We visited a builder of packaging machines that also sells spare axes through its web shop. It needs an industrial AC servo motor for film feeds and sealing jaws, where the load starts and stops all day. It expects to take 20,000 a year.

**Ratings:** 480 V class, 1.65 kW at 4,750 rpm, 4.2 N m at standstill and 11.15 N m peak. Rotor inertia may be 1.5 kg cm² at most. After a power cut the motor must still know its position, over at least 3,500 shaft turns.

**Shaft load:** belts pull 600 N across the middle of the shaft end, with 200 N along it either way. The bearings must last 20,000 hours at full speed under both.

**What it fits:**
- Flange IEC 60072 FF100: pilot 80 j6 and four 7 mm holes on a 100 mm circle.
- Shaft end 16 k6 x 40, with a keyway for a 5 x 5 x 25 key and an M5 centre thread.
- One existing cable with an M23 quarter-turn plug. It carries three phases, earth and a data pair that also supplies 7 to 12 V. It must be able to leave to the front, the rear or either side.

The drive is the customer's own. No holding brake is needed.

**Space:** 105 mm wide, 100 mm above the shaft axis, and 225 mm behind the mounting face with the connector turned any way. Mass is 5 kg at most, as one fitter holds it while bolting it on.

**Surroundings:** dusty halls at up to 40 °C, IP50, bolted to a metal plate about 300 mm square. Some users will add a standard shaft seal later, so leave room for one.

**Spares and returns:** spares travel singly by parcel and must take 50 g in their carton. A service bench must be able to change the position sensor without disturbing the rotor.

The maker builds electric motors. It has nobody to wind by hand, and its lathes bore long parts true from one end only.

---

## What the ratings ask for

1.65 kW at 4,750 rpm (497 rad/s) is 3.3 N m, so standstill torque, at 4.2 N m, sets the winding. The belt load sets the front bearing. Its centre lies 18.6 mm behind the mounting face and the rear one's 137.1 mm behind. A pull of 600 N, 20 mm ahead of the face, loads the front bearing with 600 × 157.1 / 118.5 = 795 N and the rear one with 195 N. In the carton, 50 g on a rotor of about 0.94 kg is 460 N along the shaft.

## A rotor between too fat and too long

Torque grows with radius squared times length, and inertia with the fourth power of radius. I take magnets to a radius of 18.9 mm over 76.2 mm. As a solid cylinder of 7,500 kg/m³ that is 0.64 kg and 1.15 kg cm²; shaft, balance rings and bearing rings bring it to about 1.3.

For the same torque, a radius of 25 mm would need only 44 mm of length, but the cylinder alone would reach 2.0 kg cm². A radius of 15 mm would need 121 mm, and the motor would then stand about 252 mm behind its face with the connector turned back. Both break the brief.

The rotor has three sintered steel hubs, each with eight magnets, turned 5 degrees from one to the next against cogging. An aramid band 0.3 mm thick holds the magnets. It leaves 19.75 − 19.2 = 0.55 mm of running clearance.

## Winding without hands

A one-piece stator needs wire fed through its slot mouths, here 2.2 mm wide, and a free lane in each slot for the needle. That lane costs copper. Instead, each lamination is twelve tooth segments joined by 0.4 mm hinges. The bonded stack is opened flat, wound tooth by tooth and rolled shut.

Each tooth takes 48 turns of 0.8 mm wire, with four coils in series per phase. With 192 turns, a factor of 0.83 and 0.7 mWb a pole, this gives about 58 V between lines at 1,000 rpm, or 275 V at full speed, and 0.95 N m per ampere. Standstill torque then takes 4.2 / 0.95 = 4.4 A, and peak torque about 14 A with saturation.

Four coils of 0.315 ohm make 1.26 ohm a phase, so standstill heat is 3 × 4.4² × 1.26 = 73 W cold. At full speed the field alternates at 317 Hz. The 0.35 mm M270-35A sheet keeps the iron loss to an estimated 39 W.

Moulded PPS-GF40 caps and folded PPSU liners insulate the teeth. A ring-shaped FR4 board joins the coil ends, so nobody routes wires. Epoxy drawn in under vacuum fills the slots and carries heat to the housing.

## A housing bored from one end

A die-cast cup would save a joint, but 1 degree of draft over 131.6 mm is 2.3 mm a side, on a wall of about 4 mm. Cast iron would raise the housing from about 0.65 to 1.7 kg and the motor past 5 kg. So the housing is extruded 6063-T6, sawn to 131.6 mm. Its bore steps down from 81 to 80 to 78.6 mm toward the front, so one chucking cuts every seat.

The stator is 0.1 mm larger than its seat and goes in with the housing at 160 °C. Aluminium outgrows steel as the motor warms: at 100 °C about 0.027 mm of the fit is left, estimated to hold 170 N m against 11.15. Resin in four bore pockets also keys the stator.

The corners are cut away for the mounting bolts. The ribs left between take every body screw and dowel.

## End pieces and bearings

At 20,000 a year, die casting in A380 suits the flange, rear plate and cover. Their bearing seats, spigots and sealing faces are machined.

The front bearing is a 6304, fixed between a shoulder and a screwed steel retainer. With 200 N forward and the preload spring's 90 N, its equivalent load is 0.46 × 795 + 1.66 × 290 = 847 N. At a capacity of 15.9 kN that gives about 23,000 hours. A 6204, at 12.7 kN, gives about 12,000.

The rear 6202 floats against a wave spring. This takes up the difference in growth between housing and shaft, about 0.0000118 × 131.5 × 80 = 0.12 mm at 100 °C. An O-ring round the bearing stops it from creeping. Low-friction seals in front and steel shields behind spare the grease from rubbing heat.

Bending stress in the C45 shaft peaks where the 17 mm seal land ends, 28.3 mm from the belt's pull: 600 × 0.0283 = 17.0 N m gives about 35 MPa. A notch factor of 3 makes it 105 MPa; C45 endures about 250.

## Position and one cable

A bought absolute encoder counts 4,096 turns and sends 18 bits a turn over its supply pair. A 1:3 cone and a central screw fix it to the shaft. Bolted rigidly, its body would force its small bearings to fight shaft runout, so a 0.3 mm stainless spring plate holds it.

A thermistor in the end turns reports through the encoder, so it needs no pins of its own. The M23 receptacle swivels 325 degrees, which covers front, rear and both sides. Its phase leads run half round the encoder to a keyed plug on the board. The earth lead goes to a bare boss on the rear plate. All leads are long enough to connect with the cover held 60 mm back and 30 mm down.

## Closing it and opening it again

The wound stator goes into the hot housing and is potted. The balanced rotor is pressed into the flange's bearing, secured with a circlip, and guided into the stator on a fixture. The rear plate, encoder and wired cover follow.

To change the encoder, service removes four cover screws, unplugs the leads, and undoes the earth screw, the central screw and two spring-plate screws. The rotor stays put. The new encoder must be aligned with direct current in the winding.

O-rings seal both housing ends and the connector; a gasket seals the cover. The pilot has a recess for a 17 x 47 x 7 lip seal, over a 17 mm shaft land. The land starts at the mounting face, and the seal sits 0.8 mm behind it. With the seal flush with the pilot, the land would take the last 3.6 mm of the shaft end, and a hub could slide on by 36.4 mm only.

## Check against the brief

- **Ratings:** the 480 V class, 1.65 kW at 4,750 rpm, 4.2 N m and 11.15 N m are met by calculation and to be tested on a brake.
- **Inertia:** met, about 1.3 of 1.5 kg cm².
- **Position after a power cut:** met, 4,096 turns against 3,500.
- **Bearing life under both shaft loads:** met by calculation for fatigue, about 23,000 hours at the front; the rear bearing is loaded far less. The life of the grease, with the rings at an estimated 104 °C at most, is to be worked out with the bearing maker and tested.
- **Flange, cable and its four directions:** flange met, pilot 80 mm with four 7 mm holes on 100 mm; directions met, 101.5 degrees one way and 223.5 the other. The cable stays open: the buyer must confirm its plug's contact layout and the drive's data protocol.
- **Shaft end:** met for diameter, keyway, thread and the full 40 mm, up to a shoulder level with the mounting face. The pilot stands 2.8 mm ahead of the shoulder, so a hub wider than the seal's 47 mm recess must be stepped, or it rubs there.
- **Space:** met. Width is 93 mm over the flange's bumps, height above the axis 86.7 mm, and length behind the face 186.6 mm, or 206.9 mm with the connector turned back, 208.2 mm at worst; 105, 100 and 225 mm are allowed.
- **Mass:** met by estimate, 4.45 of 5 kg.
- **Heat at 40 °C:** to be tested. I expect about 103 °C in the winding and 100 °C at the encoder, which is allowed 115. That margin is thin; if the test exceeds it, a hotter-rated encoder is needed.
- **IP50:** to be tested. Without the optional lip seal, only the bearing's own seal guards the shaft. If dust passes it, the recess must get a non-rubbing shield.
- **Room for a seal:** met, 47 x 7 mm over the 17 mm land. Whether the ratings hold with its rubbing heat has to be worked out.
- **50 g in the carton:** to be tested. The retainer's estimated clamp of 2 kN stands against 460 N.
- **Sensor change:** met, with the alignment step.
- **20,000 a year without hand winding:** met by the process choices; tooling is not costed.

One question is for the buyer. A rearward thrust above 90 N overcomes the spring, and the shaft shifts by the front bearing's axial play, about 0.15 mm. The buyer must say whether the machines allow that. A 200 N spring would stop it, but cut the front bearing's life to about 14,500 hours (equivalent load 0.46 × 795 + 1.56 × 400 = 990 N); if the shift is too much, a preloaded bearing pair must replace the 6304.

design.py (build123d, millimetres) builds the pieces and their assembly, and ends with product, the parts list, where each made piece names the folder of its shop programs. Its other words: bodies: what moves as one, the first standing still; joins: how the copies of a body hold; joints: a tree, each at 0 in the pose drawn; holds_by: the pair that keeps a setting, or hand, or load; flexible: thin and springy; stops: copies that meet at the end of a range; cables: drawn only; order: each copy with the way it comes from, and how far; show: about six seconds of the product at work; stands: false if it is held, hung or bolted down; mounted: what a wall, door or bench holds; carries: the load of its use; yearly: how many are made in a year; spec: the ratings, loads, sizes and flows of such a product; drives: what moves each axis; tools: tool points with their payload. Part 1 of 2:

FILE: design.py
"""Low-inertia AC servo motor: 480 V class, 1.65 kW, 4,750 rpm, 100 mm bolt circle.

Round pieces are built along their own z, which runs from the mounting face to the rear; their own y is up.
The connector's pieces are built upright, about the swivel axis, with z = 0 on the cover's pad.
"""
import math
from functools import cache

from build123d import *


# Stations along the shaft, from the mounting face
FLANGE_T, HOUSING_L, BAND_T, GASKET_GAP, COVER_L = 10, 131.6, 3.5, 0.8, 40.7
PLATE_X = FLANGE_T + HOUSING_L
COVER_X = PLATE_X + BAND_T + GASKET_GAP
SWIVEL_X = 165.9
CORE_X = 40.6
FRONT_BEARING_X, REAR_BEARING_X = 11.1, 131.6

# Section of the body: half widths, corner reliefs and side grooves
BODY, RIB, RELIEF_R = 44.5, 28.3, 8
GROOVE_FROM, GROOVE_AT, GROOVE_TO, GROOVE_DEEP = 9.7, 16, 19.3, 3
LABEL_X, LABEL_W, LABEL_H, LABEL_T = 111, 36, 19, 0.1
PORT_A, PORT_B = 23.7, 40.2  # every screw and dowel of the body stands in a rib, at these two distances
FRONT_SCREWS = [(PORT_A, PORT_B), (-PORT_B, PORT_A), (-PORT_A, -PORT_B), (PORT_B, -PORT_A)]
COVER_SCREWS = [(PORT_B, PORT_A), (-PORT_B, PORT_A), (-PORT_A, -PORT_B), (PORT_A, -PORT_B)]
PLATE_SCREWS = [(-PORT_A, PORT_B), (-PORT_B, -PORT_A), (PORT_B, -PORT_A)]
FRONT_DOWEL, REAR_DOWEL = (-PORT_A, PORT_B), (PORT_A, PORT_B)
DOWEL_D, DOWEL_L, DOWEL_TIGHT, DOWEL_SLIP = 3, 14, 2.98, 3.1
FRONT_DOWEL_OUT, REAR_DOWEL_OUT = 5, 7  # how far they stand out of the housing
DOWEL_ROOM = 1.5
M3_CLEAR, M4_CLEAR, M3_SINK, LEAD_IN = 3.4, 4.5, 6.9, 0.3
TAP_DRILL = {3: 2.5, 4: 3.3, 5: 4.2}
M3_DEPTHS, M4_DEPTHS = (8.5, 11), (12.5, 15.5)  # thread and drill, in the housing

# Front flange: IEC 60072 FF100, pilot 80 j6
FLANGE, FLANGE_R, BUMP_R = 44.7, 4, 6.3
AXIS_Z = PORT_B + BUMP_R
BOLT_CIRCLE, BOLT_HOLE = 100, 7
PILOT_D, PILOT_H = 80, 2.8
RECESS_D, RECESS_TO, SHOULDER_D = 47, 7 + 0.8, 41  # takes the optional lip seal DIN 3760 17 x 47 x 7, 0.8 behind the mounting face
COUNTERBORE_D, COUNTERBORE_H = 8, 4.6
GATE_FLAT_W, GATE_FLAT_H, GATE_FLAT_DEEP = 34, 2.4, 0.5
RIM_FLOOR, RIM_LAND = 5.5, 1.4  # the rim's groove ends behind the counterbores, and the housing's end face laps it all round
STOCK = 0.5  # on the machined faces of the die castings

# Spigots and their O-rings, 75 x 2 in front and 77 x 2 at the rear. The housing's bore only narrows toward the front, so that one chucking cuts all its seats
FRONT_SEAT_D, REAR_SEAT_D, SPIGOT_PLAY, SPIGOT_L = 78.6, 81, 0.04, 7
SEAL_DEEP, SEAL_FROM, SEAL_W = 1.6, 2, 2.7
ANCHORS, ANCHOR_D, ANCHOR_R, ANCHOR_X, ANCHOR_L = 4, 20, 42.2, 119.6, 8  # pockets in the bore, which the potting fills: they key the stator

# Bearings (bore, outside, width, inner ring's outside, ball) and what holds them
FRONT_BEARING, REAR_BEARING = (20, 52, 15, 30.3, 9.5), (15, 35, 11, 21.4, 6)
BEARING_PRESS = 0.01  # the shaft's seats are k5, and the flange's seat is M6
FRONT_BEARING_END = FRONT_BEARING_X + FRONT_BEARING[2]
HUB_END = FRONT_BEARING_END - 0.2  # the outer ring stands proud of the hub, so that the retainer clamps it with 2 kN or more
RETAINER_D, RETAINER_T, RETAINER_R, RETAINER_TURN = 73, 3, 30, 45
SHAFT_RING_T, SHAFT_GROOVE_D, SHAFT_GROOVE_W, SHAFT_RING_EDGE = 1.2, 19, 1.3, 1.5  # DIN 471, 20
WAVE_H, WAVE_T, WAVE_PRESS = 2, 0.45, 0.1
CREEP_X, CREEP_D, CREEP_W = REAR_BEARING_X + REAR_BEARING[2] / 2, 37.4, 2  # groove for the O-ring 35 x 1.5 that keeps the floating ring from creeping round

# Stator: 12 slots, 8 poles, 48 turns of 0.8 wire on each tooth, four coils in series, star, insulation class F
SLOTS, LAMINATIONS, LAMINATION_T = 12, 217, 0.35
SLOT_PITCH = 360 / SLOTS
TEETH = [SLOT_PITCH * k for k in range(SLOTS)]
SLOT_ANGLES = [tooth + SLOT_PITCH / 2 for tooth in TEETH]
CORE_L = LAMINATIONS * LAMINATION_T
CORE_END = CORE_X + CORE_L
# The shrink is the least that the limits give (bore 0/-0.03, core +0.03/0): at 100 C 0.027 of it is left, which holds 170 N m.
STATOR_D, STATOR_SHRINK, STATOR_BORE = 80, 0.1, 39.5
TOOTH_W, TIP_Y, YOKE_Y, SLOT_MOUTH, SLOT_R, APEX_R = 6, 21, 34.7, 2.2, 0.5, 2
HINGE_W, HINGE_HOLE, JOINT_W, SEAM_NOTCH = 0.4, 0.8, 0.02, 1.6
STUD_Y, STUD_W, STUD_L, STUD_H, STUD_PRESS = 36.9, 2, 3.2, 2.5, 0.08
LINER_T, LINER_OVER, LINER_OFF, LINER_GAP, LINER_LAP = 0.25, 3, 0.1, 0.05, (27.5, 32)
SADDLE_R = 2
SADDLE_H = LINER_OVER + SADDLE_R
INNER_WALL_H, OUTER_WALL_H, OUTER_WALL_W, OUTER_WALL_T, LEDGE_H, BOARD_SEAT_H = 7.5, 9.5, 14, 3, 8.2, 11
TERMINAL_W, TERMINAL_L, TERMINAL_IN, TERMINAL_BORE, TERMINAL_HOLE = 1, 10.5, 4, 1.32, 1.7  # a square pin in a round bore: only its corners bite, so that the ledge doesn't split
TERMINALS = [(4.5, 36.2), (-4.5, 36.2)]  # a coil's start and finish
NOTCH_X, NOTCH_W = 1.7, 1.2  # leads the start down to the first layer
WIRE_D, WIRE_PITCH, LAYER_T, LAYER_TURNS = 0.8, 0.89, 0.77, (14, 13, 10, 7, 4)  # the pitch is the wire over its enamel
COIL_Y, COIL_OHMS = YOKE_Y - SLOT_R, 0.315
BOARD_X, BOARD_T, BOARD_OD, BOARD_ID = CORE_END + BOARD_SEAT_H, 2.6, 78, 45
SENSOR_R, SENSOR_TURN, SENSOR_D, SENSOR_L, SENSOR_X = 31.5, SLOT_ANGLES[0], 3, 8, BOARD_X - 5
POTTING_FROM, POTTING_TO = 30.1, 132.1

# Power header on the board, under the shaft; it reaches through the rear plate and takes the receptacle's plug
HEADER_X, HEADER_Y, HEADER_W, HEADER_T, HEADER_H = BOARD_X + BOARD_T, -27.6, 20, 7.4, 20.4
HEADER_PITCH, HEADER_PIN, HEADER_HOLE, SILO_D, SILO_L, POWER_PLUG_H = 6.35, 1.4, 1.8, 5, 9, 7
HEADER_TAIL, CONTACT_D, CONTACT_DEEP, CRIMP_L = BOARD_T + 0.8, 2.4, 1, 3
HEADER_POLES = [(k * HEADER_PITCH, HEADER_Y) for k in (-1, 0, 1)]  # U, V and W
LATCH_W, LATCH_BARB, LATCH_L, WINDOW_PLAY = 4, 0.6, 2.5, 0.7

# Rotor: three stacks, set 5 degrees apart against cogging
POLES, STACKS, STACK_L, SKEW = 8, 3, 25.4, 5
ROTOR_L = STACKS * STACK_L
ROTOR_X = CORE_X + (CORE_L - ROTOR_L) / 2
HUB_BORE, HUB_PRESS, HUB_LEAD, HUB_FLAT, HUB_R = 22, 0.03, 0.5, 15.7, 17.3
MAGNET_W, MAGNET_R, MAGNET_L, BAND_WALL = 11.2, 18.9, 25.2, 0.3
BALANCE_D, BALANCE_T = 32, 4

# Shaft: 16 k6 x 40, empty keyway for a key 5 x 5 x 25 to DIN 6885, centre thread M5 to DIN 332
SHAFT_D, SHAFT_OUT, SEAL_LAND_D, SEAL_LAND_X = 16, 40, 17, 0
SEAL_LAND_END = FRONT_BEARING_X - SHAFT_GROOVE_W - SHAFT_RING_EDGE
UNDERCUT_W, UNDERCUT_DEEP = 1.2, 0.2  # at the square shoulder, on which a hub stops level with the mounting face
KEY_W, KEY_DEEP, KEY_FLAT, KEY_RAMP, KEY_TURN = 5, 3, 26.5, 5, -8
END_DEPTHS, END_SINK = (12.5, 17), 7
COLLAR_D, NECK_D, SHAFT_END = 27, 20, 149.6
COLLAR_END, HUB_SEAT_END = ROTOR_X - BALANCE_T, ROTOR_X + ROTOR_L + BALANCE_T + 0.4
RELIEF_W, RELIEF_DEEP = 1.5, 0.3
TAPER_D, TAPER, TAPER_L, TAPER_DEPTHS = 8, 1 / 3, 8, (17.5, 20.5)  # encoder cone 1:3, then M3
CENTRE_L = 1.5  # a 60 degree seat ahead of the cone takes the lathe's and the grinder's centre
TAPER_X, CENTRE_D = SHAFT_END - CENTRE_L, TAPER_D + 2 * CENTRE_L * math.tan(math.radians(30))

# Rear plate, from its seat on the housing
PLATE_HUB_D, PLATE_HUB_FROM, PLATE_FLOOR, PLATE_HOLE = 42, REAR_BEARING_X - 1 - PLATE_X, 6, 26
POCKET_TO = REAR_BEARING_X + REAR_BEARING[2] + WAVE_H - PLATE_X
COVER_PILOT_D, COVER_PILOT_H, COVER_PILOT_PLAY = 77, 3, 0.12
POST_R, POST_H = 24.5, 10
POSTS = [(-POST_R, 0), (POST_R, 0)]
EARTH_AT, EARTH_H = (17, 25.5), 7.5
WASHER_T, LUG_SHEET, LUG_L, LUG_TURN = 0.5, 0.8, 11.5, 75
GROMMET_R, GROMMET_HOLE, GROMMET_BORE = 28.5, 10, 7

# Encoder and its spring plate
TETHER_X, TETHER_T, TETHER_W, TETHER_STRIP, TETHER_TAB, TETHER_BOLTS = PLATE_X + POST_H, 0.3, 42, 2, 8, 14
ENCODER_X, ENCODER_D, ENCODER_L, ENCODER_SEAT = TETHER_X + TETHER_T, 36, 23, 11.7
SOCKET_X, SOCKET_SIDE, SOCKET_FLOOR, PLUG = 16.5, 4.5, 12, (5.6, 6.5, 3.6)

# Rear cover. Corners (across, up, radius) from a wide lobe over the relief and the screw's scallop to a narrow one
COVER_FRONT = [(RIB, BODY, 2), (RIB, 30.2, 7), (35.2, 28.4, 1.8), (35.6, 18, 4.5), (BODY, 14.8, 1.5)]
COVER_REAR = [(24.2, 41, 4), (25.2, 27.6, 4), (31.2, 25.6, 3), (32.8, 17, 5), (41, 14, 3)]
COVER_REAR_TOP, COVER_WALL, COVER_EDGE_R, LUG_T = 43.8, 3, 2.5, 3.2
PAD_W, PAD_L, PAD_T, PAD_HOLE = 32.6, 36.2, 5.2, 20
GASKET_T = 1  # squeezed by a fifth, to GASKET_GAP
LAND_OUT, LAND_FROM, LAND_PLAY = PORT_B - 3.2, PORT_A - 3.2, 0.3  # under each screw a land stands through the gasket on the plate
COVER_CAST = -GASKET_GAP - STOCK

# Connector: M23 x 1 right-angle receptacle, 325 degrees of swivel
FOOT_W, FOOT_T, FOOT_PITCH, SHOULDER_H, NECK_H, NECK_R = 28, 4.6, 22.6, 10.8, 13.3, 12.8
ELBOW_R, HOOD_R, BARREL_Z, HOOD_FRONT, MOUTH = 13.2, 13.5, 27, -22.6, -41
SPINE_W, SPINE_FRONT, SPINE_REAR, NOSE_X, HOOD_SCREW_X = 11.2, 40.6, 42.2, 10.1, 11
SWIVEL_D, SWIVEL_SEAL_Z, WIRE_WAY_D, INSERT_D, INSERT_END, PIN_END = 21, 9, 16, 19.8, -10, -15
INSERT_FLOOR, PIN_DEPTH, EARTH_PIN_DEPTH = 14, 2, 0.5  # the earth pin makes first and breaks last
EARTH_SPRING_AT, EARTH_SPRING_W, EARTH_SPRING_T = 16, 2.4, 0.3
STOP_TURN, STOP_ARC, TAB_ARC = 241, 15, 20
SWIVEL_RANGE = [STOP_TURN - 360 + (STOP_ARC + TAB_ARC) / 2, STOP_TURN - (STOP_ARC + TAB_ARC) / 2]
EARTH_PIN, POWER_PINS, DATA_PINS = (-6, 0.5), [(-3, 5.4), (3, 5.4), (6, 0.5)], [(-3.3, -4.7), (0, -6)]
FOOT_SCREWS = [(x * FOOT_PITCH / 2, y * FOOT_PITCH / 2) for x, y in ((1, 1), (-1, 1), (-1, -1), (1, -1))]
SPINE_SLOPE = math.degrees(math.atan((SPINE_REAR - SPINE_FRONT) / (NOSE_X + SPINE_W / 2 - HOOD_FRONT)))
HOOD_SCREW_Z = SPINE_FRONT + (HOOD_SCREW_X - HOOD_FRONT) * math.tan(math.radians(SPINE_SLOPE)) - 0.2

UP = (Align.CENTER, Align.CENTER, Align.MIN)
DOWN = (Align.CENTER, Align.CENTER, Align.MAX)


def turned(point, angle):
    """A point (x, y, ...) turned about the origin."""
    c, s = math.cos(math.radians(angle)), math.sin(math.radians(angle))
    return (point[0] * c - point[1] * s, point[0] * s + point[1] * c, *point[2:])


def mirrored(right):
    """The corners of a right half, followed by those of the left."""
    return right + [(-x, *rest) for x, *rest in reversed(right)]


def outline(corners, plane=Plane.XY):
    """A face through corners (x, y) or (x, y, radius)."""
    area = sum(a[0] * b[1] - a[1] * b[0] for a, b in zip(corners, corners[1:] + corners[:1]))
    with BuildSketch(plane) as sketch:
        Polygon(*[corner[:2] for corner in corners[::1 if area > 0 else -1]], align=None)
        for x, y, *radius in corners:
            if radius and radius[0]:
                fillet(sketch.vertices().sort_by_distance((x, y, 0))[0], radius[0])
    return sketch.sketch


def section(corners):
    """A half section (radius, z), to be revolved about z."""
    return outline(corners, Plane.XZ)


def sector(inner, outer, middle, arc, z):
    """A ring's sector, as a face at height z."""
    return outline([turned((r, 0), middle + side * arc / 2) for r, side in ((inner, -1), (outer, -1), (outer, 1), (inner, 1))], Plane.XY.offset(z))


def blind_hole(d, depth, drilled=None):
    """A reamed hole from z = 0 down, or a tapped one with the drill's run under it; it ends in the drill's point."""
    core = TAP_DRILL[d] if drilled else d
    run = [(core / 2, -depth), (core / 2, -drilled)] if drilled else []
    with BuildPart() as hole:
        revolve(section([(0, 0), (d / 2 + LEAD_IN, 0), (d / 2, -LEAD_IN), (d / 2, -depth), *run, (0, -(drilled or depth) - core / 2 * math.tan(math.radians(20)))]), Axis.Z)
    return hole.part


def body_corners(grooves=False):
    """The section of the body: a square with a relief at each corner, and two grooves each in the left and right sides."""
    groove = [(BODY, GROOVE_TO, 0.6), (BODY - GROOVE_DEEP, GROOVE_AT, 0.8), (BODY, GROOVE_FROM, 1)] if grooves else []
    quarter = [(RIB, BODY, 2), (RIB, RIB, RELIEF_R), (BODY, RIB, 1.2), *groove]
    return mirrored(quarter + [(x, -y, r) for x, y, r in reversed(quarter)])


def inset(corners, wall):
    """Corners that run clockwise, moved in by a wall; they keep a radius of 1.2 at least."""
    moved = []
    for before, (x, y, r), after in zip(corners[-1:] + corners, corners, corners[1:] + corners[:1]):
        a, b = Vector(x - before[0], y - before[1]).normalized(), Vector(after[0] - x, after[1] - y).normalized()
        shift = Vector(a.Y + b.Y, -a.X - b.X) * (wall / (1 + a.dot(b)))
        moved.append((x + shift.X, y + shift.Y, r + min(wall, 0.5) if a.cross(b).Z > 0 else max(r - wall, 1.2)))
    return moved


def spigot_profile(seat, root, way):
    """The outside (radius, z) of the spigot for this seat, from its root, with the O-ring's groove and a lead-in."""
    r, floor = (seat - SPIGOT_PLAY) / 2, seat / 2 - SEAL_DEEP
    steps = [(r, 0), (r, SEAL_FROM), (floor, SEAL_FROM), (floor, SEAL_FROM + SEAL_W), (r, SEAL_FROM + SEAL_W), (r, SPIGOT_L - 0.6), (r - 0.6, SPIGOT_L)]
    return [(radius, root + way * z) for radius, z in steps]


# ---------------------------------------------------------------- frame

BEARING_SEAT_D = FRONT_BEARING[1] - BEARING_PRESS
FLANGE_BORE = [
    (RECESS_D / 2 + 0.4, -PILOT_H), (RECESS_D / 2, -PILOT_H + 0.4), (RECESS_D / 2, RECESS_TO), (SHOULDER_D / 2, RECESS_TO),
    (SHOULDER_D / 2, FRONT_BEARING_X), (BEARING_SEAT_D / 2, FRONT_BEARING_X), (BEARING_SEAT_D / 2, HUB_END - 0.5), (BEARING_SEAT_D / 2 + 0.5, HUB_END)]
RETAINER_SCREWS = [turned((RETAINER_R, 0), RETAINER_TURN + 90 * k) for k in range(4)]
FLANGE_DOWEL_DEPTH = FRONT_DOWEL_OUT + DOWEL_ROOM
BOLT_HOLES = [turned((BOLT_CIRCLE / 2, 0), 45 + 90 * k) for k in range(4)]


def rim_pocket(back):
    """A groove round the spigot, under the housing's end face, which widens into each rib that has neither screw nor dowel; it keeps the rim thin enough to cast."""
    depth = back - RIM_FLOOR
    with BuildPart() as pocket:
        with Locations((0, 0, back)):
            Cone(42.2, 42.5, depth, align=DOWN)
        for side in range(4):
            end = -PORT_A + (3.5 if side == 0 else -3.2)
            edge = BODY - RIM_LAND - (GROOVE_DEEP if side % 2 else 0)
            corners = [(end, 28, 1), (PORT_A - 4.5, 28, 1), (PORT_A - 4.5, edge, 1), (end, edge, 1)]
            extrude(outline([turned(corner, 90 * side) for corner in corners], Plane.XY.offset(back)), -depth, taper=2.5)
        with Locations((0, 0, back)):
            Cone(40.3, 40, depth, align=DOWN, mode=Mode.SUBTRACT)
        fillet(pocket.faces().sort_by(Axis.Z)[0].edges(), 0.6)
    return pocket.part


@cache
def flange_casting():
    """The flange as it leaves the die: a plate with four bumps and cored holes, hollow between the bearing hub and the spigot."""
    nose, face, floor = -PILOT_H - STOCK, -STOCK, 1
    back, tip, hub, seat = FLANGE_T + STOCK, FLANGE_T + SPIGOT_L + STOCK, HUB_END + STOCK, FRONT_BEARING[1] / 2
    with BuildPart() as casting:
        with BuildSketch(Plane.XY.offset(face)) as plate:
            RectangleRounded(2 * FLANGE, 2 * FLANGE, FLANGE_R)
            with Locations(*FRONT_SCREWS):
                Circle(BUMP_R)
            fillet([v for v in plate.vertices() if math.hypot(v.X, v.Y) < 55 and max(abs(v.X), abs(v.Y)) < FLANGE + 0.01], 5)
        extrude(amount=back - face, taper=1)
        Cylinder(38, 40, mode=Mode.SUBTRACT)
        revolve(section([
            (23.1, nose), (40.4, nose), (40.55, face), (40, back), (39.7, tip), (35.6, tip, 1), (35, floor, 2), (seat + 4.1, floor, 2), (seat + 3.4, hub, 0.8), (seat - 0.3, hub),
            (seat - 0.8, FRONT_BEARING_X + STOCK, 0.8), (20.1, FRONT_BEARING_X + STOCK), (19.9, RECESS_TO - STOCK), (22.7, RECESS_TO - STOCK, 0.8)]), Axis.Z)
        with BuildSketch(Plane.XY.offset(floor - 0.5)):  # ribs
            with PolarLocations(31.3, 8):
                Rectangle(11, 3.6)
        extrude(amount=back - floor, taper=2)
        with BuildSketch(Plane.XY.offset(floor - 0.5)):  # bosses for the retainer's screws
            with Locations(*RETAINER_SCREWS):
                Circle(4)
        extrude(amount=hub - floor + 0.5, taper=1.5)
        add(rim_pocket(back), mode=Mode.SUBTRACT)
        with Locations((*FRONT_DOWEL, back)):
            Cone(1.15, 1.35, FLANGE_DOWEL_DEPTH, align=DOWN, mode=Mode.SUBTRACT)
        for places, d in ((BOLT_HOLES, BOLT_HOLE), (FRONT_SCREWS, M4_CLEAR)):
            with Locations(*[(x, y, face) for x, y in places]):
                Cone(d / 2 - 0.7, d / 2 - 0.25, back - face, align=UP, mode=Mode.SUBTRACT)
    return casting.part


def make_front_flange():
    with BuildPart() as flange:
        add(flange_casting())
        revolve(section([
            *FLANGE_BORE, (34, HUB_END), (34, FLANGE_T + SPIGOT_L), *reversed(spigot_profile(FRONT_SEAT_D, FLANGE_T, 1)), (70, FLANGE_T), (70, 0),
            (PILOT_D / 2, 0), (PILOT_D / 2, -PILOT_H + 0.5), (PILOT_D / 2 - 0.5, -PILOT_H)]), Axis.Z, mode=Mode.INTERSECT)
        with Locations(*[(x, y, HUB_END) for x, y in RETAINER_SCREWS]):
            add(blind_hole(3, *M3_DEPTHS), mode=Mode.SUBTRACT)
        with Locations(Plane(origin=(0, 0, 0), z_dir=(0, 0, -1), x_dir=(1, 0, 0))):
            with Locations(*BOLT_HOLES):
                CounterSinkHole(BOLT_HOLE / 2, BOLT_HOLE / 2 + 0.6, FLANGE_T + 1, 90)
            with Locations(*[(x, -y) for x, y in FRONT_SCREWS]):
                CounterBoreHole(M4_CLEAR / 2, COUNTERBORE_D / 2, COUNTERBORE_H, FLANGE_T + 1)
                CounterSinkHole(COUNTERBORE_D / 2, COUNTERBORE_D / 2 + 0.5, 1, 90)
        with Locations((*FRONT_DOWEL, FLANGE_T)):
            add(blind_hole(DOWEL_SLIP, FLANGE_DOWEL_DEPTH), mode=Mode.SUBTRACT)
        with BuildSketch():  # the flat where the gate is trimmed off
            with Locations((0, FLANGE - GATE_FLAT_DEEP + 3)):
                SlotOverall(GATE_FLAT_W + 2, 6)
        extrude(amount=GATE_FLAT_H, mode=Mode.SUBTRACT)
    return flange.part


def make_bearing_retainer():
    with BuildPart() as retainer:
        Cylinder(RETAINER_D / 2, RETAINER_T, align=UP)
        Hole(SHOULDER_D / 2)
        with Locations(*[(x, y, RETAINER_T) for x, y in RETAINER_SCREWS]):
            CounterSinkHole(M3_CLEAR / 2, M3_SINK / 2, RETAINER_T, 90)
    return retainer.part


HOUSING_DOWEL_DEPTHS = [DOWEL_L - out + DOWEL_ROOM for out in (FRONT_DOWEL_OUT, REAR_DOWEL_OUT)]
HOUSING_BORE = [
    (FRONT_SEAT_D / 2 + 0.5, 0), (FRONT_SEAT_D / 2, 1.2), (FRONT_SEAT_D / 2, CORE_X - FLANGE_T), (STATOR_D / 2, CORE_X - FLANGE_T),
    (STATOR_D / 2, CORE_END - FLANGE_T + 0.5), (REAR_SEAT_D / 2, CORE_END - FLANGE_T + 2), (REAR_SEAT_D / 2, HOUSING_L - 1.2), (REAR_SEAT_D / 2 + 0.5, HOUSING_L)]
ANCHOR_PLACES = [turned((ANCHOR_R - ANCHOR_D / 2, 0), 360 / ANCHORS * k) for k in range(ANCHORS)]


def make_housing():
    with BuildPart() as housing:
        extrude(outline(body_corners(grooves=True)), HOUSING_L)
        revolve(section([(0, 0), *HOUSING_BORE, (0, HOUSING_L)]), Axis.Z, mode=Mode.SUBTRACT)
        with Locations(*[(x, y, ANCHOR_X - FLANGE_T) for x, y in ANCHOR_PLACES]):
            Cylinder(ANCHOR_D / 2, ANCHOR_L, align=UP, mode=Mode.SUBTRACT)
        for places, hole in ((FRONT_SCREWS, blind_hole(4, *M4_DEPTHS)), ([FRONT_DOWEL], blind_hole(DOWEL_TIGHT, HOUSING_DOWEL_DEPTHS[0]))):
            with Locations(*places):
                add(hole, rotation=(180, 0, 0), mode=Mode.SUBTRACT)
        for places, hole in ((COVER_SCREWS, blind_hole(4, *M4_DEPTHS)), (PLATE_SCREWS, blind_hole(3, *M3_DEPTHS)), ([REAR_DOWEL], blind_hole(DOWEL_TIGHT, HOUSING_DOWEL_DEPTHS[1]))):
            with Locations(*[(x, y, HOUSING_L) for x, y in places]):
                add(hole, mode=Mode.SUBTRACT)
    return housing.part


GROMMET_AT = turned((0, GROMMET_R), SENSOR_TURN)
POCKET_D = REAR_BEARING[1] + 0.02  # the rear bearing floats
CREEP_FROM, CREEP_TO = CREEP_X - CREEP_W / 2 - PLATE_X, CREEP_X + CREEP_W / 2 - PLATE_X
PLATE_BORE = [
    (POCKET_D / 2 + 0.5, PLATE_HUB_FROM), (POCKET_D / 2, PLATE_HUB_FROM + 0.5), (POCKET_D / 2, CREEP_FROM), (CREEP_D / 2, CREEP_FROM), (CREEP_D / 2, CREEP_TO),
    (POCKET_D / 2, CREEP_TO), (POCKET_D / 2, POCKET_TO), (PLATE_HOLE / 2, POCKET_TO)]
COVER_PILOT = [((COVER_PILOT_D - COVER_PILOT_PLAY) / 2 - less, BAND_T + z) for less, z in ((0.5, COVER_PILOT_H), (0, COVER_PILOT_H - 0.5), (0, 0))]


def header_window():
    """The cored opening for the power header; it widens toward the stator as a lead-in."""
    with BuildPart() as window:
        with BuildSketch(Plane.XY.offset(BAND_T)):
            with Locations((0, HEADER_Y - LATCH_BARB / 2)):
                RectangleRounded(HEADER_W + 2 * WINDOW_PLAY, HEADER_T + LATCH_BARB + 2 * WINDOW_PLAY, 2)
        extrude(amount=-BAND_T, taper=-8)
    return window.part


@cache
def plate_casting():
    """The rear bearing plate as it leaves the die; a web across the middle takes the sprue."""
    tip, hub, back = -SPIGOT_L - STOCK, PLATE_HUB_FROM - STOCK, BAND_T + STOCK
    ring, hub_r = BAND_T + COVER_PILOT_H + STOCK, PLATE_HUB_D / 2
    with BuildPart() as casting:
        loft([outline(body_corners(), Plane.XY.offset(-STOCK)), outline(inset(body_corners(), 0.1), Plane.XY.offset(back))], ruled=True)
        Cylinder(37.5, 20, mode=Mode.SUBTRACT)
        revolve(section([
            (0, POCKET_TO - STOCK), (16.8, POCKET_TO - STOCK, 0.8), (17.2, hub), (hub_r - 0.4, hub, 0.8), (hub_r + 0.2, 0, 1), (35.8, 0, 0.8), (36.3, tip, 0.8),
            (40.9, tip), (41.1, -STOCK), (39.05, back), (38.9, ring), (36.3, ring, 0.8), (36.1, BAND_T, 0.8), (hub_r, BAND_T, 0.8),
            (hub_r - 0.2, PLATE_FLOOR, 0.8), (0, PLATE_FLOOR)]), Axis.Z)
        with BuildSketch(Plane.XY.offset(0.5)):  # ribs
            with PolarLocations(28.5, 4, 45):
                Rectangle(18, 2.8)
        extrude(amount=-5.5, taper=2)
        with BuildSketch(Plane.XY.offset(BAND_T - 0.5)):  # posts for the spring plate
            with Locations(*POSTS):
                Circle(3.9)
        extrude(amount=POST_H + STOCK - BAND_T + 0.5, taper=2.5)
        with BuildSketch(Plane.XY.offset(BAND_T - 0.5)):  # earth boss
            with Locations(EARTH_AT):
                Circle(4.7)
        extrude(amount=EARTH_H + STOCK - BAND_T + 0.5, taper=2.5)
        add(header_window(), mode=Mode.SUBTRACT)
    return casting.part


def make_rear_plate():
    with BuildPart() as plate:
        add(plate_casting())
        revolve(section([
            *PLATE_BORE, (PLATE_HOLE / 2, POST_H), (35.7, POST_H), (35.7, BAND_T + COVER_PILOT_H), *COVER_PILOT, (70, BAND_T), (70, 0),
            *spigot_profile(REAR_SEAT_D, 0, -1), (30, -SPIGOT_L), (30, PLATE_HUB_FROM)]), Axis.Z, mode=Mode.INTERSECT)
        with Locations((*EARTH_AT, EARTH_H)):
            Cylinder(5, 2, align=UP, mode=Mode.SUBTRACT)
        for places, d, top in ((COVER_SCREWS, M4_CLEAR, BAND_T), ([REAR_DOWEL], DOWEL_SLIP, BAND_T), (POSTS, 3, POST_H), ([EARTH_AT], 4, EARTH_H), ([GROMMET_AT], GROMMET_HOLE, BAND_T)):
            with Locations(*[(x, y, top) for x, y in places]):
                CounterSinkHole(d / 2, d / 2 + LEAD_IN, top + 1, 90)
        with Locations(*[(x, y, BAND_T) for x, y in PLATE_SCREWS]):
            CounterSinkHole(M3_CLEAR / 2, M3_SINK / 2, BAND_T + 1, 90)
    return plate.part


def cover_corners(z):
    """The cover's outside at z: wide lobes on top and low on the sides, a narrow one underneath."""
    f = z / COVER_L
    corner = [tuple(a + (b - a) * f for a, b in zip(front, rear)) for front, rear in zip(COVER_FRONT, COVER_REAR)]
    top = (corner[0][0], BODY + (COVER_REAR_TOP - BODY) * f, corner[0][2])
    return mirrored([top, *corner[1:], *[(b, -a, r) for a, b, r in corner]])


def room_corners(z):
    """The cover's inside: an even wall, but for the top, which carries the connector's screws and the dowel."""
    corners = inset(cover_corners(z), COVER_WALL)
    across, ceiling = corners[0][0], BODY - PAD_T - z / 35
    return mirrored([(across - 5, ceiling, 3), (across, ceiling - 4, 3), *corners[1:len(corners) // 2]])


def at_screw(screw, corners):
    """Corners of the upper right lug, moved to this screw's."""
    side = math.copysign(1, screw[0])
    return [(side * a, b, r) if screw[1] > 0 else (side * b, -a, r) for a, b, r in corners]


def lug_corners(screw, z):
    """A screw's lug fills its scallop, just inside the cover's taper."""
    out, edge = cover_corners(z)[4][0] - 0.04, RIB - 0.04 * (z - COVER_CAST)
    return at_screw(screw, [(out, edge, 1.2), (out, 13, 0), (34, 13, 0), (32, edge, 0)])


@cache
def cover_casting():
    """The rear cover as it leaves the die: an even shell with four lugs and a pad for the connector."""
    floor = COVER_L - COVER_WALL
    with BuildPart() as room:
        loft([outline(room_corners(z), Plane.XY.offset(z)) for z in (COVER_CAST, floor)], ruled=True)
        fillet(room.faces().sort_by(Axis.Z)[-1].edges(), 1)
    with BuildPart() as casting:
        loft([outline(cover_corners(z), Plane.XY.offset(z)) for z in (COVER_CAST, COVER_L)], ruled=True)
        fillet(casting.faces().sort_by(Axis.Z)[-1].edges(), COVER_EDGE_R)
        for screw in COVER_SCREWS:
            loft([outline(lug_corners(screw, z), Plane.XY.offset(z)) for z in (COVER_CAST, LUG_T)], ruled=True)
        loft([outline(mirrored([(PAD_W / 2 - narrower, BODY + STOCK + rise), (PAD_W / 2 - narrower, BODY - 2)]), Plane.XY.offset(z))
              for z, narrower, rise in ((COVER_CAST, 0, 0.3), (PAD_L, 0.6, -0.25))], ruled=True)
        add(room.part, mode=Mode.SUBTRACT)
    return casting.part


COVER_DOWEL_DEPTH = REAR_DOWEL_OUT - BAND_T - GASKET_GAP + DOWEL_ROOM
PAD_PLANE = Plane(origin=(0, BODY, SWIVEL_X - COVER_X), x_dir=(0, 0, 1), z_dir=(0, 1, 0))


def make_rear_cover():
    with BuildPart() as cover:
        add(cover_casting())
        split(bisect_by=Plane.XY.offset(-GASKET_GAP), keep=Keep.TOP)
        with BuildSketch():  # the gasket's face, between the lands
            Rectangle(100, 100)
            for screw in COVER_SCREWS:
                add(outline(at_screw(screw, [(LAND_OUT, LAND_FROM, 0), (48, LAND_FROM, 0), (48, 32, 0), (LAND_OUT, 32, 0)])), mode=Mode.SUBTRACT)
        extrude(amount=COVER_CAST, mode=Mode.SUBTRACT)
        split(bisect_by=PAD_PLANE, keep=Keep.BOTTOM)
        Cylinder(COVER_PILOT_D / 2, COVER_PILOT_H, align=UP, mode=Mode.SUBTRACT)
        with Locations(*COVER_SCREWS):
            Hole(M4_CLEAR / 2, LUG_T + 0.5)
        with Locations(REAR_DOWEL):
            add(blind_hole(DOWEL_SLIP, COVER_DOWEL_DEPTH), rotation=(180, 0, 0), mode=Mode.SUBTRACT)
        with Locations(PAD_PLANE):
            CounterSinkHole(PAD_HOLE / 2, PAD_HOLE / 2 + 0.4, 10, 90)
            with Locations(*FOOT_SCREWS):
                CounterSinkHole(3 / 2, 3 / 2 + LEAD_IN, 10, 90)
    return cover.part


def make_warning_label():
    with BuildPart() as label:
        with BuildSketch():
            RectangleRounded(LABEL_W, LABEL_H, 3)
        extrude(amount=LABEL_T)
    return label.part


GASKET_HOLES = [([(0, 0)], COVER_PILOT_D + 0.4), ([REAR_DOWEL], M3_CLEAR)]


def gasket_corners():
    """The section of the body, notched for the cover's four lands."""
    out, start, relief = LAND_OUT - LAND_PLAY, LAND_FROM - LAND_PLAY, RELIEF_R - 0.5
    return mirrored([(RIB, BODY, 2), (RIB, RIB, relief), (out, RIB, 0.5), (out, start, 0.5), (BODY, start, 0.5),
                     (BODY, -RIB, 1.2), (RIB, -RIB, relief), (RIB, -out, 0.5), (start, -out, 0.5), (start, -BODY, 0.5)])


def make_cover_gasket():
    with BuildPart() as gasket:
        extrude(outline(gasket_corners()), GASKET_T)
        for places, d in GASKET_HOLES:
            with Locations(*places):
                Hole(d / 2, 2)
    return gasket.part


# ---------------------------------------------------------------- stator

HALF_SLOT = math.radians(SLOT_PITCH / 2)
HINGE_R = (STATOR_D + STATOR_SHRINK - HINGE_HOLE) / 2 - HINGE_W
SEAM, SEAM_R = SLOT_ANGLES[-1], HINGE_R + HINGE_HOLE / 2


def slot_outline():
    """A slot that lies along +y, from its apex to its mouth."""
    root, foot = [(*turned((-TOOTH_W / 2, y), -SLOT_PITCH / 2), SLOT_R) for y in (YOKE_Y, TIP_Y)]
    lip = (SLOT_MOUTH / 2, (TIP_Y - SLOT_MOUTH / 2 * math.sin(HALF_SLOT)) / math.cos(HALF_SLOT), 0.3)
    return [(0, YOKE_Y / math.cos(HALF_SLOT), APEX_R), *mirrored([root, foot, lip, (SLOT_MOUTH / 2, STATOR_BORE / 2 - 1.5, 0.3)])]


def stud_face(press=0):
    """The hole at each tooth's root, or the stud that is pressed into it."""
    with BuildSketch() as sketch:
        with Locations((0, STUD_Y)):
            SlotOverall(STUD_L + press, STUD_W + press, rotation=90)
    return sketch.sketch


def make_lamination():
    """Twelve tooth segments, sheared apart but for a thin hinge at the rim; at one joint, the seam, a notch takes the hinge away.

    The bonded stack is opened out flat, wound tooth by tooth in the open, and rolled shut; the housing's shrink presses the joints together.
    """
    with BuildPart() as lamination:
        with BuildSketch():
            Circle((STATOR_D + STATOR_SHRINK) / 2)
            Circle(STATOR_BORE / 2, mode=Mode.SUBTRACT)
            with PolarLocations(0, SLOTS, SLOT_ANGLES[0]):
                add(outline(slot_outline()), mode=Mode.SUBTRACT)
                Rectangle(JOINT_W, HINGE_R, align=(Align.CENTER, Align.MIN), mode=Mode.SUBTRACT)
            with PolarLocations(HINGE_R, SLOTS, 90 + SLOT_ANGLES[0]):
                Circle(HINGE_HOLE / 2, mode=Mode.SUBTRACT)
            with Locations(turned((0, SEAM_R), SEAM)):
                Circle(SEAM_NOTCH / 2, mode=Mode.SUBTRACT)
            with PolarLocations(0, SLOTS):
                add(stud_face(), mode=Mode.SUBTRACT)
        extrude(amount=LAMINATION_T)
    return lamination.part


LINER_L = CORE_L + 2 * LINER_OVER


def beside_slot(off, y):
    """The point at y, to the right of a tooth, that lies this far off the slot's middle."""
    return (y * math.tan(HALF_SLOT) - off / math.cos(HALF_SLOT), y)


def liner_corners(inside=0):
    """A liner's outer face, or one that lies inside it: along the outer flap, the yoke, the flank and the tooth's tip, and back up the inner flap."""
    outer, inner, r = LINER_OFF + inside, LINER_OFF + LINER_T + LINER_GAP + inside, SLOT_R - inside
    return [(*beside_slot(outer, LINER_LAP[0] + inside * math.sin(HALF_SLOT)), 0), (*beside_slot(outer, YOKE_Y - inside), r),
            (TOOTH_W / 2 + inside, YOKE_Y - inside, r), (TOOTH_W / 2 + inside, TIP_Y + inside, r),
            (*beside_slot(inner, TIP_Y + inside), r), (*beside_slot(inner, LINER_LAP[1] + inside * math.sin(HALF_SLOT)), 0)]


@cache
def make_slot_liner():
    """It is wound over with its flaps open; they then close round the coil's side and lap. The shortest way from wire to iron is 3.25, over its end."""
    with BuildPart() as liner:
        extrude(outline(liner_corners() + liner_corners(LINER_T)[::-1]), LINER_L)
    return liner.part


@cache
def cap_body(rear):
    """A tooth's end cap: a saddle for the coil between two walls. The rear one has a ledge for the terminals and a post for the board."""
    with BuildPart() as cap:
        extrude(outline(mirrored([(TOOTH_W / 2, YOKE_Y + 0.5), (TOOTH_W / 2, TIP_Y - 0.5)])), SADDLE_H)
        fillet(cap.faces().sort_by(Axis.Z)[-1].edges().filter_by(Axis.Y), SADDLE_R)
        extrude(outline(mirrored([(4.2, TIP_Y, 0.5), (4.2, TIP_Y - 1.1, 0.5)])), INNER_WALL_H, taper=0.6)
        extrude(outline(mirrored([(OUTER_WALL_W / 2, YOKE_Y + OUTER_WALL_T, 0.6), (OUTER_WALL_W / 2, YOKE_Y, 0.6)])), LEDGE_H if rear else OUTER_WALL_H, taper=0.6)
        extrude(outline(mirrored([(3, STUD_Y + STUD_L / 2 + 0.4, 1), (3, YOKE_Y + 1, 0)])), 1.6, taper=1)
        if rear:
            with Locations((0, YOKE_Y + OUTER_WALL_T / 2, LEDGE_H)):
                Cone(0.9, 0.8, BOARD_SEAT_H - LEDGE_H, align=UP)
            with BuildSketch(Plane.XY.offset(SADDLE_H)):
                with Locations((NOTCH_X, YOKE_Y + OUTER_WALL_T / 2)):
                    Rectangle(NOTCH_W, OUTER_WALL_T + 0.4)
            extrude(amount=LEDGE_H - SADDLE_H, taper=-1, mode=Mode.SUBTRACT)
    return cap.part


def insulator(rear):
    """The cap, cored out under its saddle; an oblong stud, pressed into the core, holds and clocks it for winding."""
    with BuildPart() as cap:
        add(cap_body(rear))
        extrude(outline(mirrored([(1.4, YOKE_Y - 1, 0.8), (1.4, TIP_Y + 1, 0.8)])), SADDLE_H - 1.6, taper=1, mode=Mode.SUBTRACT)
        extrude(stud_face(STUD_PRESS), -STUD_H)
        chamfer(cap.faces().sort_by(Axis.Z)[0].edges(), 0.3)
    return cap.part


def make_front_insulator():
    with BuildPart() as cap:
        add(insulator(rear=False))
    return cap.part


def make_rear_insulator():
    with BuildPart() as cap:
        add(insulator(rear=True))
        with Locations(*[(x, y, LEDGE_H) for x, y in TERMINALS]):
            Cylinder(TERMINAL_BORE / 2, TERMINAL_IN, align=DOWN, mode=Mode.SUBTRACT)
    return cap.part


def make_terminal_pin():
    with BuildPart() as pin:
        Box(TERMINAL_W, TERMINAL_W, TERMINAL_L, align=UP)
        chamfer(pin.edges().filter_by(Plane.XY), 0.3)
    return pin.part


def turn_shape(build):
    """The outline of the winding round a tooth, at this build, on the coil's outer end."""
    with BuildSketch(Plane.XZ.offset(-COIL_Y)) as sketch:
        with Locations((0, CORE_L / 2)):
            RectangleRounded(TOOTH_W + 2 * (LINER_T + build), CORE_L + 2 * (SADDLE_H + build), SADDLE_R + LINER_T + build)
    return sketch.sketch


@cache
def coil_envelope():
    """The winder wraps each end twice round its terminal, where it is fused on through its enamel."""
    (start, y), (finish, _) = TERMINALS
    ledge = CORE_L + LEDGE_H
    level = ledge + WIRE_PITCH / 2 + 0.05
    with BuildPart() as coil:
        for layer, turns in enumerate(LAYER_TURNS):
            extrude(turn_shape(WIRE_PITCH + layer * LAYER_T), turns * WIRE_PITCH)
        with Locations(*[(*terminal, ledge) for terminal in TERMINALS]):
            Cylinder(TERMINAL_BORE / 2 + WIRE_D, 2 * WIRE_PITCH, align=UP)
        first_layer = CORE_L + SADDLE_H + WIRE_PITCH / 2
        for way in ([(NOTCH_X, COIL_Y - 1, first_layer), (NOTCH_X, y, first_layer), (NOTCH_X, y, level), (start, y, level)], [(finish + 1, COIL_Y - 1, level - 0.5), (finish + 1, y, level + 0.5)]):
            with BuildLine() as path:
                FilletPolyline(*way, radius=0.8) if len(way) > 2 else Line(*way)
            with BuildSketch(Plane(way[0], z_dir=path.line % 0)):
                Circle(WIRE_D / 2)
            sweep()
    return coil.part


def make_coil():  # each layer of turns is drawn as one band
    with BuildPart() as coil:
        add(coil_envelope())
        extrude(turn_shape(0), 20, both=True, mode=Mode.SUBTRACT)
        with Locations(*[(x, y, CORE_L + LEDGE_H) for x, y in TERMINALS]):
            Box(TERMINAL_W, TERMINAL_W, 2 * WIRE_PITCH, align=UP, mode=Mode.SUBTRACT)
    return coil.part


SENSOR_AT = turned((0, SENSOR_R), SENSOR_TURN)
SENSOR_HOLE = SENSOR_D + 0.2


def make_connection_board():
    with BuildPart() as board:
        with BuildSketch():
            Circle(BOARD_OD / 2)
            Circle(BOARD_ID / 2, mode=Mode.SUBTRACT)
            for places, d in (([turned(terminal, tooth) for tooth in TEETH for terminal in TERMINALS], TERMINAL_HOLE), (HEADER_POLES, HEADER_HOLE), ([SENSOR_AT], SENSOR_HOLE)):
                with Locations(*places):
                    Circle(d / 2, mode=Mode.SUBTRACT)
        extrude(amount=BOARD_T)
    return board.part


def silo_face(play, z):
    """The power plug's three silos; a flat on the first keys them."""
    with BuildSketch(Plane.XY.offset(z)) as sketch:
        with Locations(*HEADER_POLES):
            Circle(SILO_D / 2 + play)
        with Locations((-HEADER_PITCH, HEADER_Y + SILO_D / 2 + play)):
            Rectangle(SILO_D, 1.2, mode=Mode.SUBTRACT)
    return sketch.sketch


def header_face(z=0):
    with BuildSketch(Plane.XY.offset(z)) as sketch:
        with Locations((0, HEADER_Y)):
            RectangleRounded(HEADER_W, HEADER_T, 1.2)
    return sketch.sketch


LATCH_Y = HEADER_Y - HEADER_T / 2


def make_power_header():
    with BuildPart() as header:
        extrude(header_face(), HEADER_H)
        extrude(silo_face(0.1, HEADER_H), -SILO_L - 0.2, mode=Mode.SUBTRACT)
        with Locations(*HEADER_POLES):
            Cylinder(HEADER_PIN / 2, HEADER_H, align=UP, mode=Mode.SUBTRACT)
        barb = [(LATCH_Y + 0.5, HEADER_H), (LATCH_Y, HEADER_H), (LATCH_Y - LATCH_BARB, HEADER_H - LATCH_L + 0.5), (LATCH_Y - LATCH_BARB, HEADER_H - LATCH_L), (LATCH_Y + 0.5, HEADER_H - LATCH_L)]
        extrude(outline(barb, Plane.YZ), LATCH_W / 2, both=True)
    return header.part


def make_header_pin():
    with BuildPart() as pin:
        Cylinder(HEADER_PIN / 2, HEADER_TAIL + HEADER_H - 2, align=UP)
        chamfer(pin.edges().filter_by(GeomType.CIRCLE), 0.3)
    return pin.part


def make_power_socket():
    """From the header's mouth: the sleeve that grips the pin lies ahead of it, and the crimp behind."""
    r, tip = CONTACT_D / 2, CONTACT_DEEP - SILO_L
    with BuildPart() as socket:
        revolve(section([(0, -1), (HEADER_PIN / 2, -1), (HEADER_PIN / 2, tip), (r, tip), (r, CRIMP_L), (r - 0.3, CRIMP_L), (r - 0.3, 0), (0, 0)]), Axis.Z)
    return socket.part


def make_power_plug():
    """From the header's mouth: three silos for the sockets, and a latch on the outer side."""
    arm, hook = LATCH_Y - LATCH_BARB - 0.1, -LATCH_L - 0.05
    with BuildPart() as plug:
        extrude(header_face(), POWER_PLUG_H)
        extrude(silo_face(0, 0), -SILO_L)
        with Locations(*[(x, y, POWER_PLUG_H) for x, y in HEADER_POLES]):
            CounterBoreHole(HEADER_HOLE / 2, CONTACT_D / 2, POWER_PLUG_H + SILO_L - CONTACT_DEEP, POWER_PLUG_H + SILO_L)
        latch = [(LATCH_Y + 0.5, POWER_PLUG_H), (arm - 0.9, POWER_PLUG_H), (arm - 0.9, hook - 1.6), (arm, hook - 1.6), (LATCH_Y - 0.05, hook - 0.4), (LATCH_Y - 0.05, hook), (arm, hook),
                 (arm, POWER_PLUG_H - 1.5), (LATCH_Y + 0.5, POWER_PLUG_H - 1.5)]
        extrude(outline(latch, Plane.YZ), LATCH_W / 2, both=True)
    return plug.part

def make_thermistor():
    with BuildPart() as sensor:
        Cylinder(SENSOR_D / 2, SENSOR_L, align=UP)
        fillet(sensor.edges().sort_by(Axis.Z)[0], 1.2)
    return sensor.part


def make_potting():  # the films in the liners' laps and the core's joints are left out
    """Resin, drawn in under vacuum round a mandrel: it fills the slots to their mouths, both ends of the stator and the housing's anchor pockets."""
    front, rear, board, hub = POTTING_FROM - CORE_X, POTTING_TO - CORE_X, BOARD_X - CORE_X, PLATE_X + PLATE_HUB_FROM - 1 - CORE_X
    bore, hub_room = STATOR_BORE / 2, PLATE_HUB_D / 2 + 0.8
    housing = [(r, z + FLANGE_T - CORE_X) for r, z in HOUSING_BORE[4:6]]
    lap = outline([beside_slot(LINER_OFF + LINER_T + side, y) for side, y in ((-0.1, LINER_LAP[0] + 0.2), (-0.1, LINER_LAP[1] - 0.2), (0.2, LINER_LAP[1] - 0.2), (0.2, LINER_LAP[0] + 0.2))])
    with BuildPart() as tooth:  # all that one tooth displaces
        with Locations((0, 0, CORE_L)):
            add(cap_body(rear=True))
        add(cap_body(rear=False), rotation=(0, 180, 0))
        with Locations(Pos(0, 0, -LINER_OVER), Location((0, 0, CORE_L + LINER_OVER), (0, 180, 0))):
            add(make_slot_liner())
            add(extrude(lap, LINER_L, mode=Mode.PRIVATE))
        add(coil_envelope())
        with Locations(*[(x, y, CORE_L + LEDGE_H - TERMINAL_IN) for x, y in TERMINALS]):
            add(make_terminal_pin())
    with BuildPart() as resin:
        with BuildSketch():
            with PolarLocations(0, SLOTS, SLOT_ANGLES[0]):
                add(outline(slot_outline()))
            Circle(bore, mode=Mode.SUBTRACT)
        extrude(amount=CORE_L)
        revolve(section([(bore, front), (FRONT_SEAT_D / 2, front), (FRONT_SEAT_D / 2, 0), (bore, 0)]), Axis.Z)
        revolve(section([(bore, CORE_L), (STATOR_D / 2, CORE_L), *housing, (REAR_SEAT_D / 2, rear), (hub_room, rear), (hub_room, hub), (bore, hub)]), Axis.Z)
        with Locations(*[(x, y, ANCHOR_X - CORE_X) for x, y in ANCHOR_PLACES]):
            Cylinder(ANCHOR_D / 2, ANCHOR_L, align=UP)
        with BuildSketch(Plane.XY.offset(board)):
            Circle(BOARD_OD / 2)
            Circle(BOARD_ID / 2, mode=Mode.SUBTRACT)
        extrude(amount=BOARD_T, mode=Mode.SUBTRACT)
        extrude(header_face(HEADER_X - CORE_X), HEADER_H, mode=Mode.SUBTRACT)
        with Locations(*[(x, y, HEADER_X - HEADER_TAIL - CORE_X) for x, y in HEADER_POLES]):
            add(make_header_pin(), mode=Mode.SUBTRACT)
        with Locations((*SENSOR_AT, SENSOR_X - CORE_X)):
            add(make_thermistor(), mode=Mode.SUBTRACT)
            Cylinder(0.8, POTTING_TO - SENSOR_X, align=UP, mode=Mode.SUBTRACT)  # where its leads come out
        with PolarLocations(0, SLOTS):
            add(tooth.part, mode=Mode.SUBTRACT)
    return resin.part


# ---------------------------------------------------------------- rotor

FRONT_SEAT, HUB_SEAT, REAR_SEAT = FRONT_BEARING[0] + BEARING_PRESS, HUB_BORE + HUB_PRESS, REAR_BEARING[0] + BEARING_PRESS
ENCODER_SOCKET = [(CENTRE_D / 2, SHAFT_END), (TAPER_D / 2, TAPER_X), ((TAPER_D - TAPER * TAPER_L) / 2, TAPER_X - TAPER_L)]


def shaft_profile():
    """The shaft's outside (radius, z), from the drive end to the encoder end."""
    front, hub, rear = FRONT_SEAT / 2, HUB_SEAT / 2, REAR_SEAT / 2
    groove, rear_end = FRONT_BEARING_X - SHAFT_GROOVE_W, REAR_BEARING_X + REAR_BEARING[2] + 0.5
    return [
        (SHAFT_D / 2 - 0.8, -SHAFT_OUT), (SHAFT_D / 2, -SHAFT_OUT + 0.8), (SHAFT_D / 2, SEAL_LAND_X - UNDERCUT_W),
        (SHAFT_D / 2 - UNDERCUT_DEEP, SEAL_LAND_X - UNDERCUT_W), (SHAFT_D / 2 - UNDERCUT_DEEP, SEAL_LAND_X), (SEAL_LAND_D / 2, SEAL_LAND_X),
        (SEAL_LAND_D / 2, SEAL_LAND_END), (front - 0.3, SEAL_LAND_END), (front, SEAL_LAND_END + 0.3), (front, groove), (SHAFT_GROOVE_D / 2, groove),
        (SHAFT_GROOVE_D / 2, FRONT_BEARING_X), (front, FRONT_BEARING_X), (front, FRONT_BEARING_END - RELIEF_W),
        (front - RELIEF_DEEP, FRONT_BEARING_END - RELIEF_W), (front - RELIEF_DEEP, FRONT_BEARING_END),
        (COLLAR_D / 2 - 0.3, FRONT_BEARING_END), (COLLAR_D / 2, FRONT_BEARING_END + 0.3), (COLLAR_D / 2, COLLAR_END - 0.3), (COLLAR_D / 2 - 0.3, COLLAR_END),
        (hub - RELIEF_DEEP, COLLAR_END), (hub - RELIEF_DEEP, COLLAR_END + RELIEF_W), (hub, COLLAR_END + RELIEF_W), (hub, HUB_SEAT_END),
        (hub - 0.5, HUB_SEAT_END + 1.5), (NECK_D / 2, HUB_SEAT_END + 1.5), (NECK_D / 2, REAR_BEARING_X - 0.3), (NECK_D / 2 - 0.3, REAR_BEARING_X),
        (rear - RELIEF_DEEP, REAR_BEARING_X), (rear - RELIEF_DEEP, REAR_BEARING_X + RELIEF_W), (rear, REAR_BEARING_X + RELIEF_W),
        (rear, rear_end), (rear - 0.5, rear_end + 1.5), (rear - 0.5, SHAFT_END - 0.5), (rear - 1, SHAFT_END)]


def make_shaft():
    with BuildPart() as shaft:
        revolve(section([(0, -SHAFT_OUT), *shaft_profile(), *ENCODER_SOCKET, (0, TAPER_X - TAPER_L)]), Axis.Z)
        with Locations((0, 0, SHAFT_END)):
            add(blind_hole(3, *TAPER_DEPTHS), mode=Mode.SUBTRACT)
        with Locations(Location((0, 0, -SHAFT_OUT), (180, 0, 0))):
            add(blind_hole(5, *END_DEPTHS), mode=Mode.SUBTRACT)
            CounterSinkHole(5 / 2, END_SINK / 2, 3, 60)
        for height, length in ((SHAFT_D / 2 - KEY_DEEP, KEY_FLAT), (SHAFT_D / 2 + KEY_DEEP, KEY_FLAT + 2 * KEY_RAMP)):  # the keyway runs out on a ramp
            with BuildSketch(Plane.XZ.offset(-height)):
                with Locations((0, -SHAFT_OUT + (length - KEY_W) / 2)):
                    SlotOverall(length + KEY_W, KEY_W, rotation=90)
        loft(ruled=True, mode=Mode.SUBTRACT)
    return shaft.part


def hub_face():
    with BuildSketch() as sketch:
        Circle(HUB_R)
        with PolarLocations(HUB_FLAT + 2, POLES):
            RectangleRounded(4, MAGNET_W + 0.4, 0.2, mode=Mode.SUBTRACT)
    return sketch.sketch


def make_rotor_hub():  # soft iron, with a bed for each magnet
    with BuildPart() as hub:
        extrude(hub_face(), STACK_L)
        Hole(HUB_BORE / 2)
        chamfer([e for e in hub.edges().filter_by(GeomType.CIRCLE) if abs(e.radius - HUB_BORE / 2) < 0.01], HUB_LEAD)
    return hub.part


def make_balance_ring():  # drilled as each rotor's unbalance asks
    with BuildPart() as ring:
        Cylinder(BALANCE_D / 2, BALANCE_T, align=UP)
        Hole(HUB_BORE / 2)
        chamfer(ring.edges().filter_by(GeomType.CIRCLE).group_by(SortBy.RADIUS)[0], HUB_LEAD)
    return ring.part


def make_magnet():
    with BuildPart() as magnet:
        with BuildSketch():
            Circle(MAGNET_R)
            with Locations((HUB_FLAT + 3, 0)):
                Rectangle(6, MAGNET_W, mode=Mode.INTERSECT)
        extrude(amount=MAGNET_L)
    return magnet.part


def make_rotor_band():
    with BuildPart() as band:
        Cylinder(MAGNET_R + BAND_WALL, ROTOR_L, align=UP)
        Hole(MAGNET_R)
    return band.part


# ---------------------------------------------------------------- bearings and their rings

def make_inner_ring(size):
    bore, outside, width, shoulder, ball = size
    with BuildPart() as ring:
        Cylinder(shoulder / 2, width, align=UP)
        Hole(bore / 2)
        with Locations((0, 0, width / 2)):
            Torus((bore + outside) / 4, ball / 2 + 0.04, mode=Mode.SUBTRACT)
    return ring.part


def make_outer_ring(size):  # with both seals or shields; the balls in their cage are drawn as one ring
    bore, outside, width, shoulder, ball = size
    rim, lip, race = outside / 2, shoulder / 2 + 0.3, (bore + outside - shoulder) / 2
    with BuildPart() as ring:
        revolve(section([
            (lip, 0.3), (race + 1, 0.3), (race + 1, 0), (rim - 0.3, 0), (rim, 0.3), (rim, width - 0.3), (rim - 0.3, width), (race + 1, width), (race + 1, width - 0.3),
            (lip, width - 0.3), (lip, width - 1.3), (race, width - 1.3), (race, 1.3), (lip, 1.3)]), Axis.Z)
        with Locations((0, 0, width / 2)):
            Torus((bore + outside) / 4, ball / 2)
    return ring.part


def make_shaft_ring():
    with BuildPart() as ring:
        with BuildSketch():
            with Locations((0, -0.6)):
                Circle(SHAFT_GROOVE_D / 2 + 2)
            with PolarLocations(11.6, 2, 75, 60):
                Circle(2)
                Circle(1, mode=Mode.SUBTRACT)
            Circle(SHAFT_GROOVE_D / 2, mode=Mode.SUBTRACT)
            Rectangle(2.4, 20, align=(Align.CENTER, Align.MIN), mode=Mode.SUBTRACT)
        extrude(amount=SHAFT_RING_T)
    return ring.part


def make_wave_spring():
    """Three waves, with a gap; it is drawn a little into the bearing and the pocket's floor."""
    swing = (WAVE_H + 2 * WAVE_PRESS - WAVE_T) / 2
    with BuildPart() as spring:
        for angle in range(35, 386, 10):
            with BuildSketch(Plane.XZ.rotated((0, 0, angle))):
                with Locations((15.6, WAVE_H / 2 + swing * math.cos(math.radians(3 * angle)))):
                    Rectangle(3.2, WAVE_T)
        loft()
    return spring.part


# ---------------------------------------------------------------- encoder and wiring

def make_encoder_case():
    with BuildPart() as case:
        Cylinder(ENCODER_D / 2, ENCODER_L, align=UP)
        chamfer(case.edges().filter_by(GeomType.CIRCLE), 0.6)
        with Locations((0, 0, ENCODER_L)):  # its own bearing
            Cylinder(9.5, 1, mode=Mode.SUBTRACT)
        Hole(5.1)
        with Locations(*[(0, side * TETHER_BOLTS) for side in (-1, 1)]):
            Cylinder(3 / 2, 7.5, align=UP, mode=Mode.SUBTRACT)
        for side in (-1, 1):  # keyed sockets for the sensor and the data pair
            extrude(plug_face(0.05, (side * SOCKET_SIDE, SOCKET_FLOOR, SOCKET_X)), 10, mode=Mode.SUBTRACT)
    return case.part


def plug_face(play, origin=(0, 0, 0)):
    with BuildSketch(Plane(origin=origin, x_dir=(1, 0, 0), z_dir=(0, 1, 0))) as sketch:
        Rectangle(PLUG[0] + 2 * play, PLUG[2] + 2 * play)
        with Locations((0, PLUG[2] / 2)):
            Rectangle(1.2 + 2 * play, 1.4 + 2 * play)
    return sketch.sketch


def make_encoder_plug():
    with BuildPart() as plug:
        extrude(plug_face(0), PLUG[1])
    return plug.part
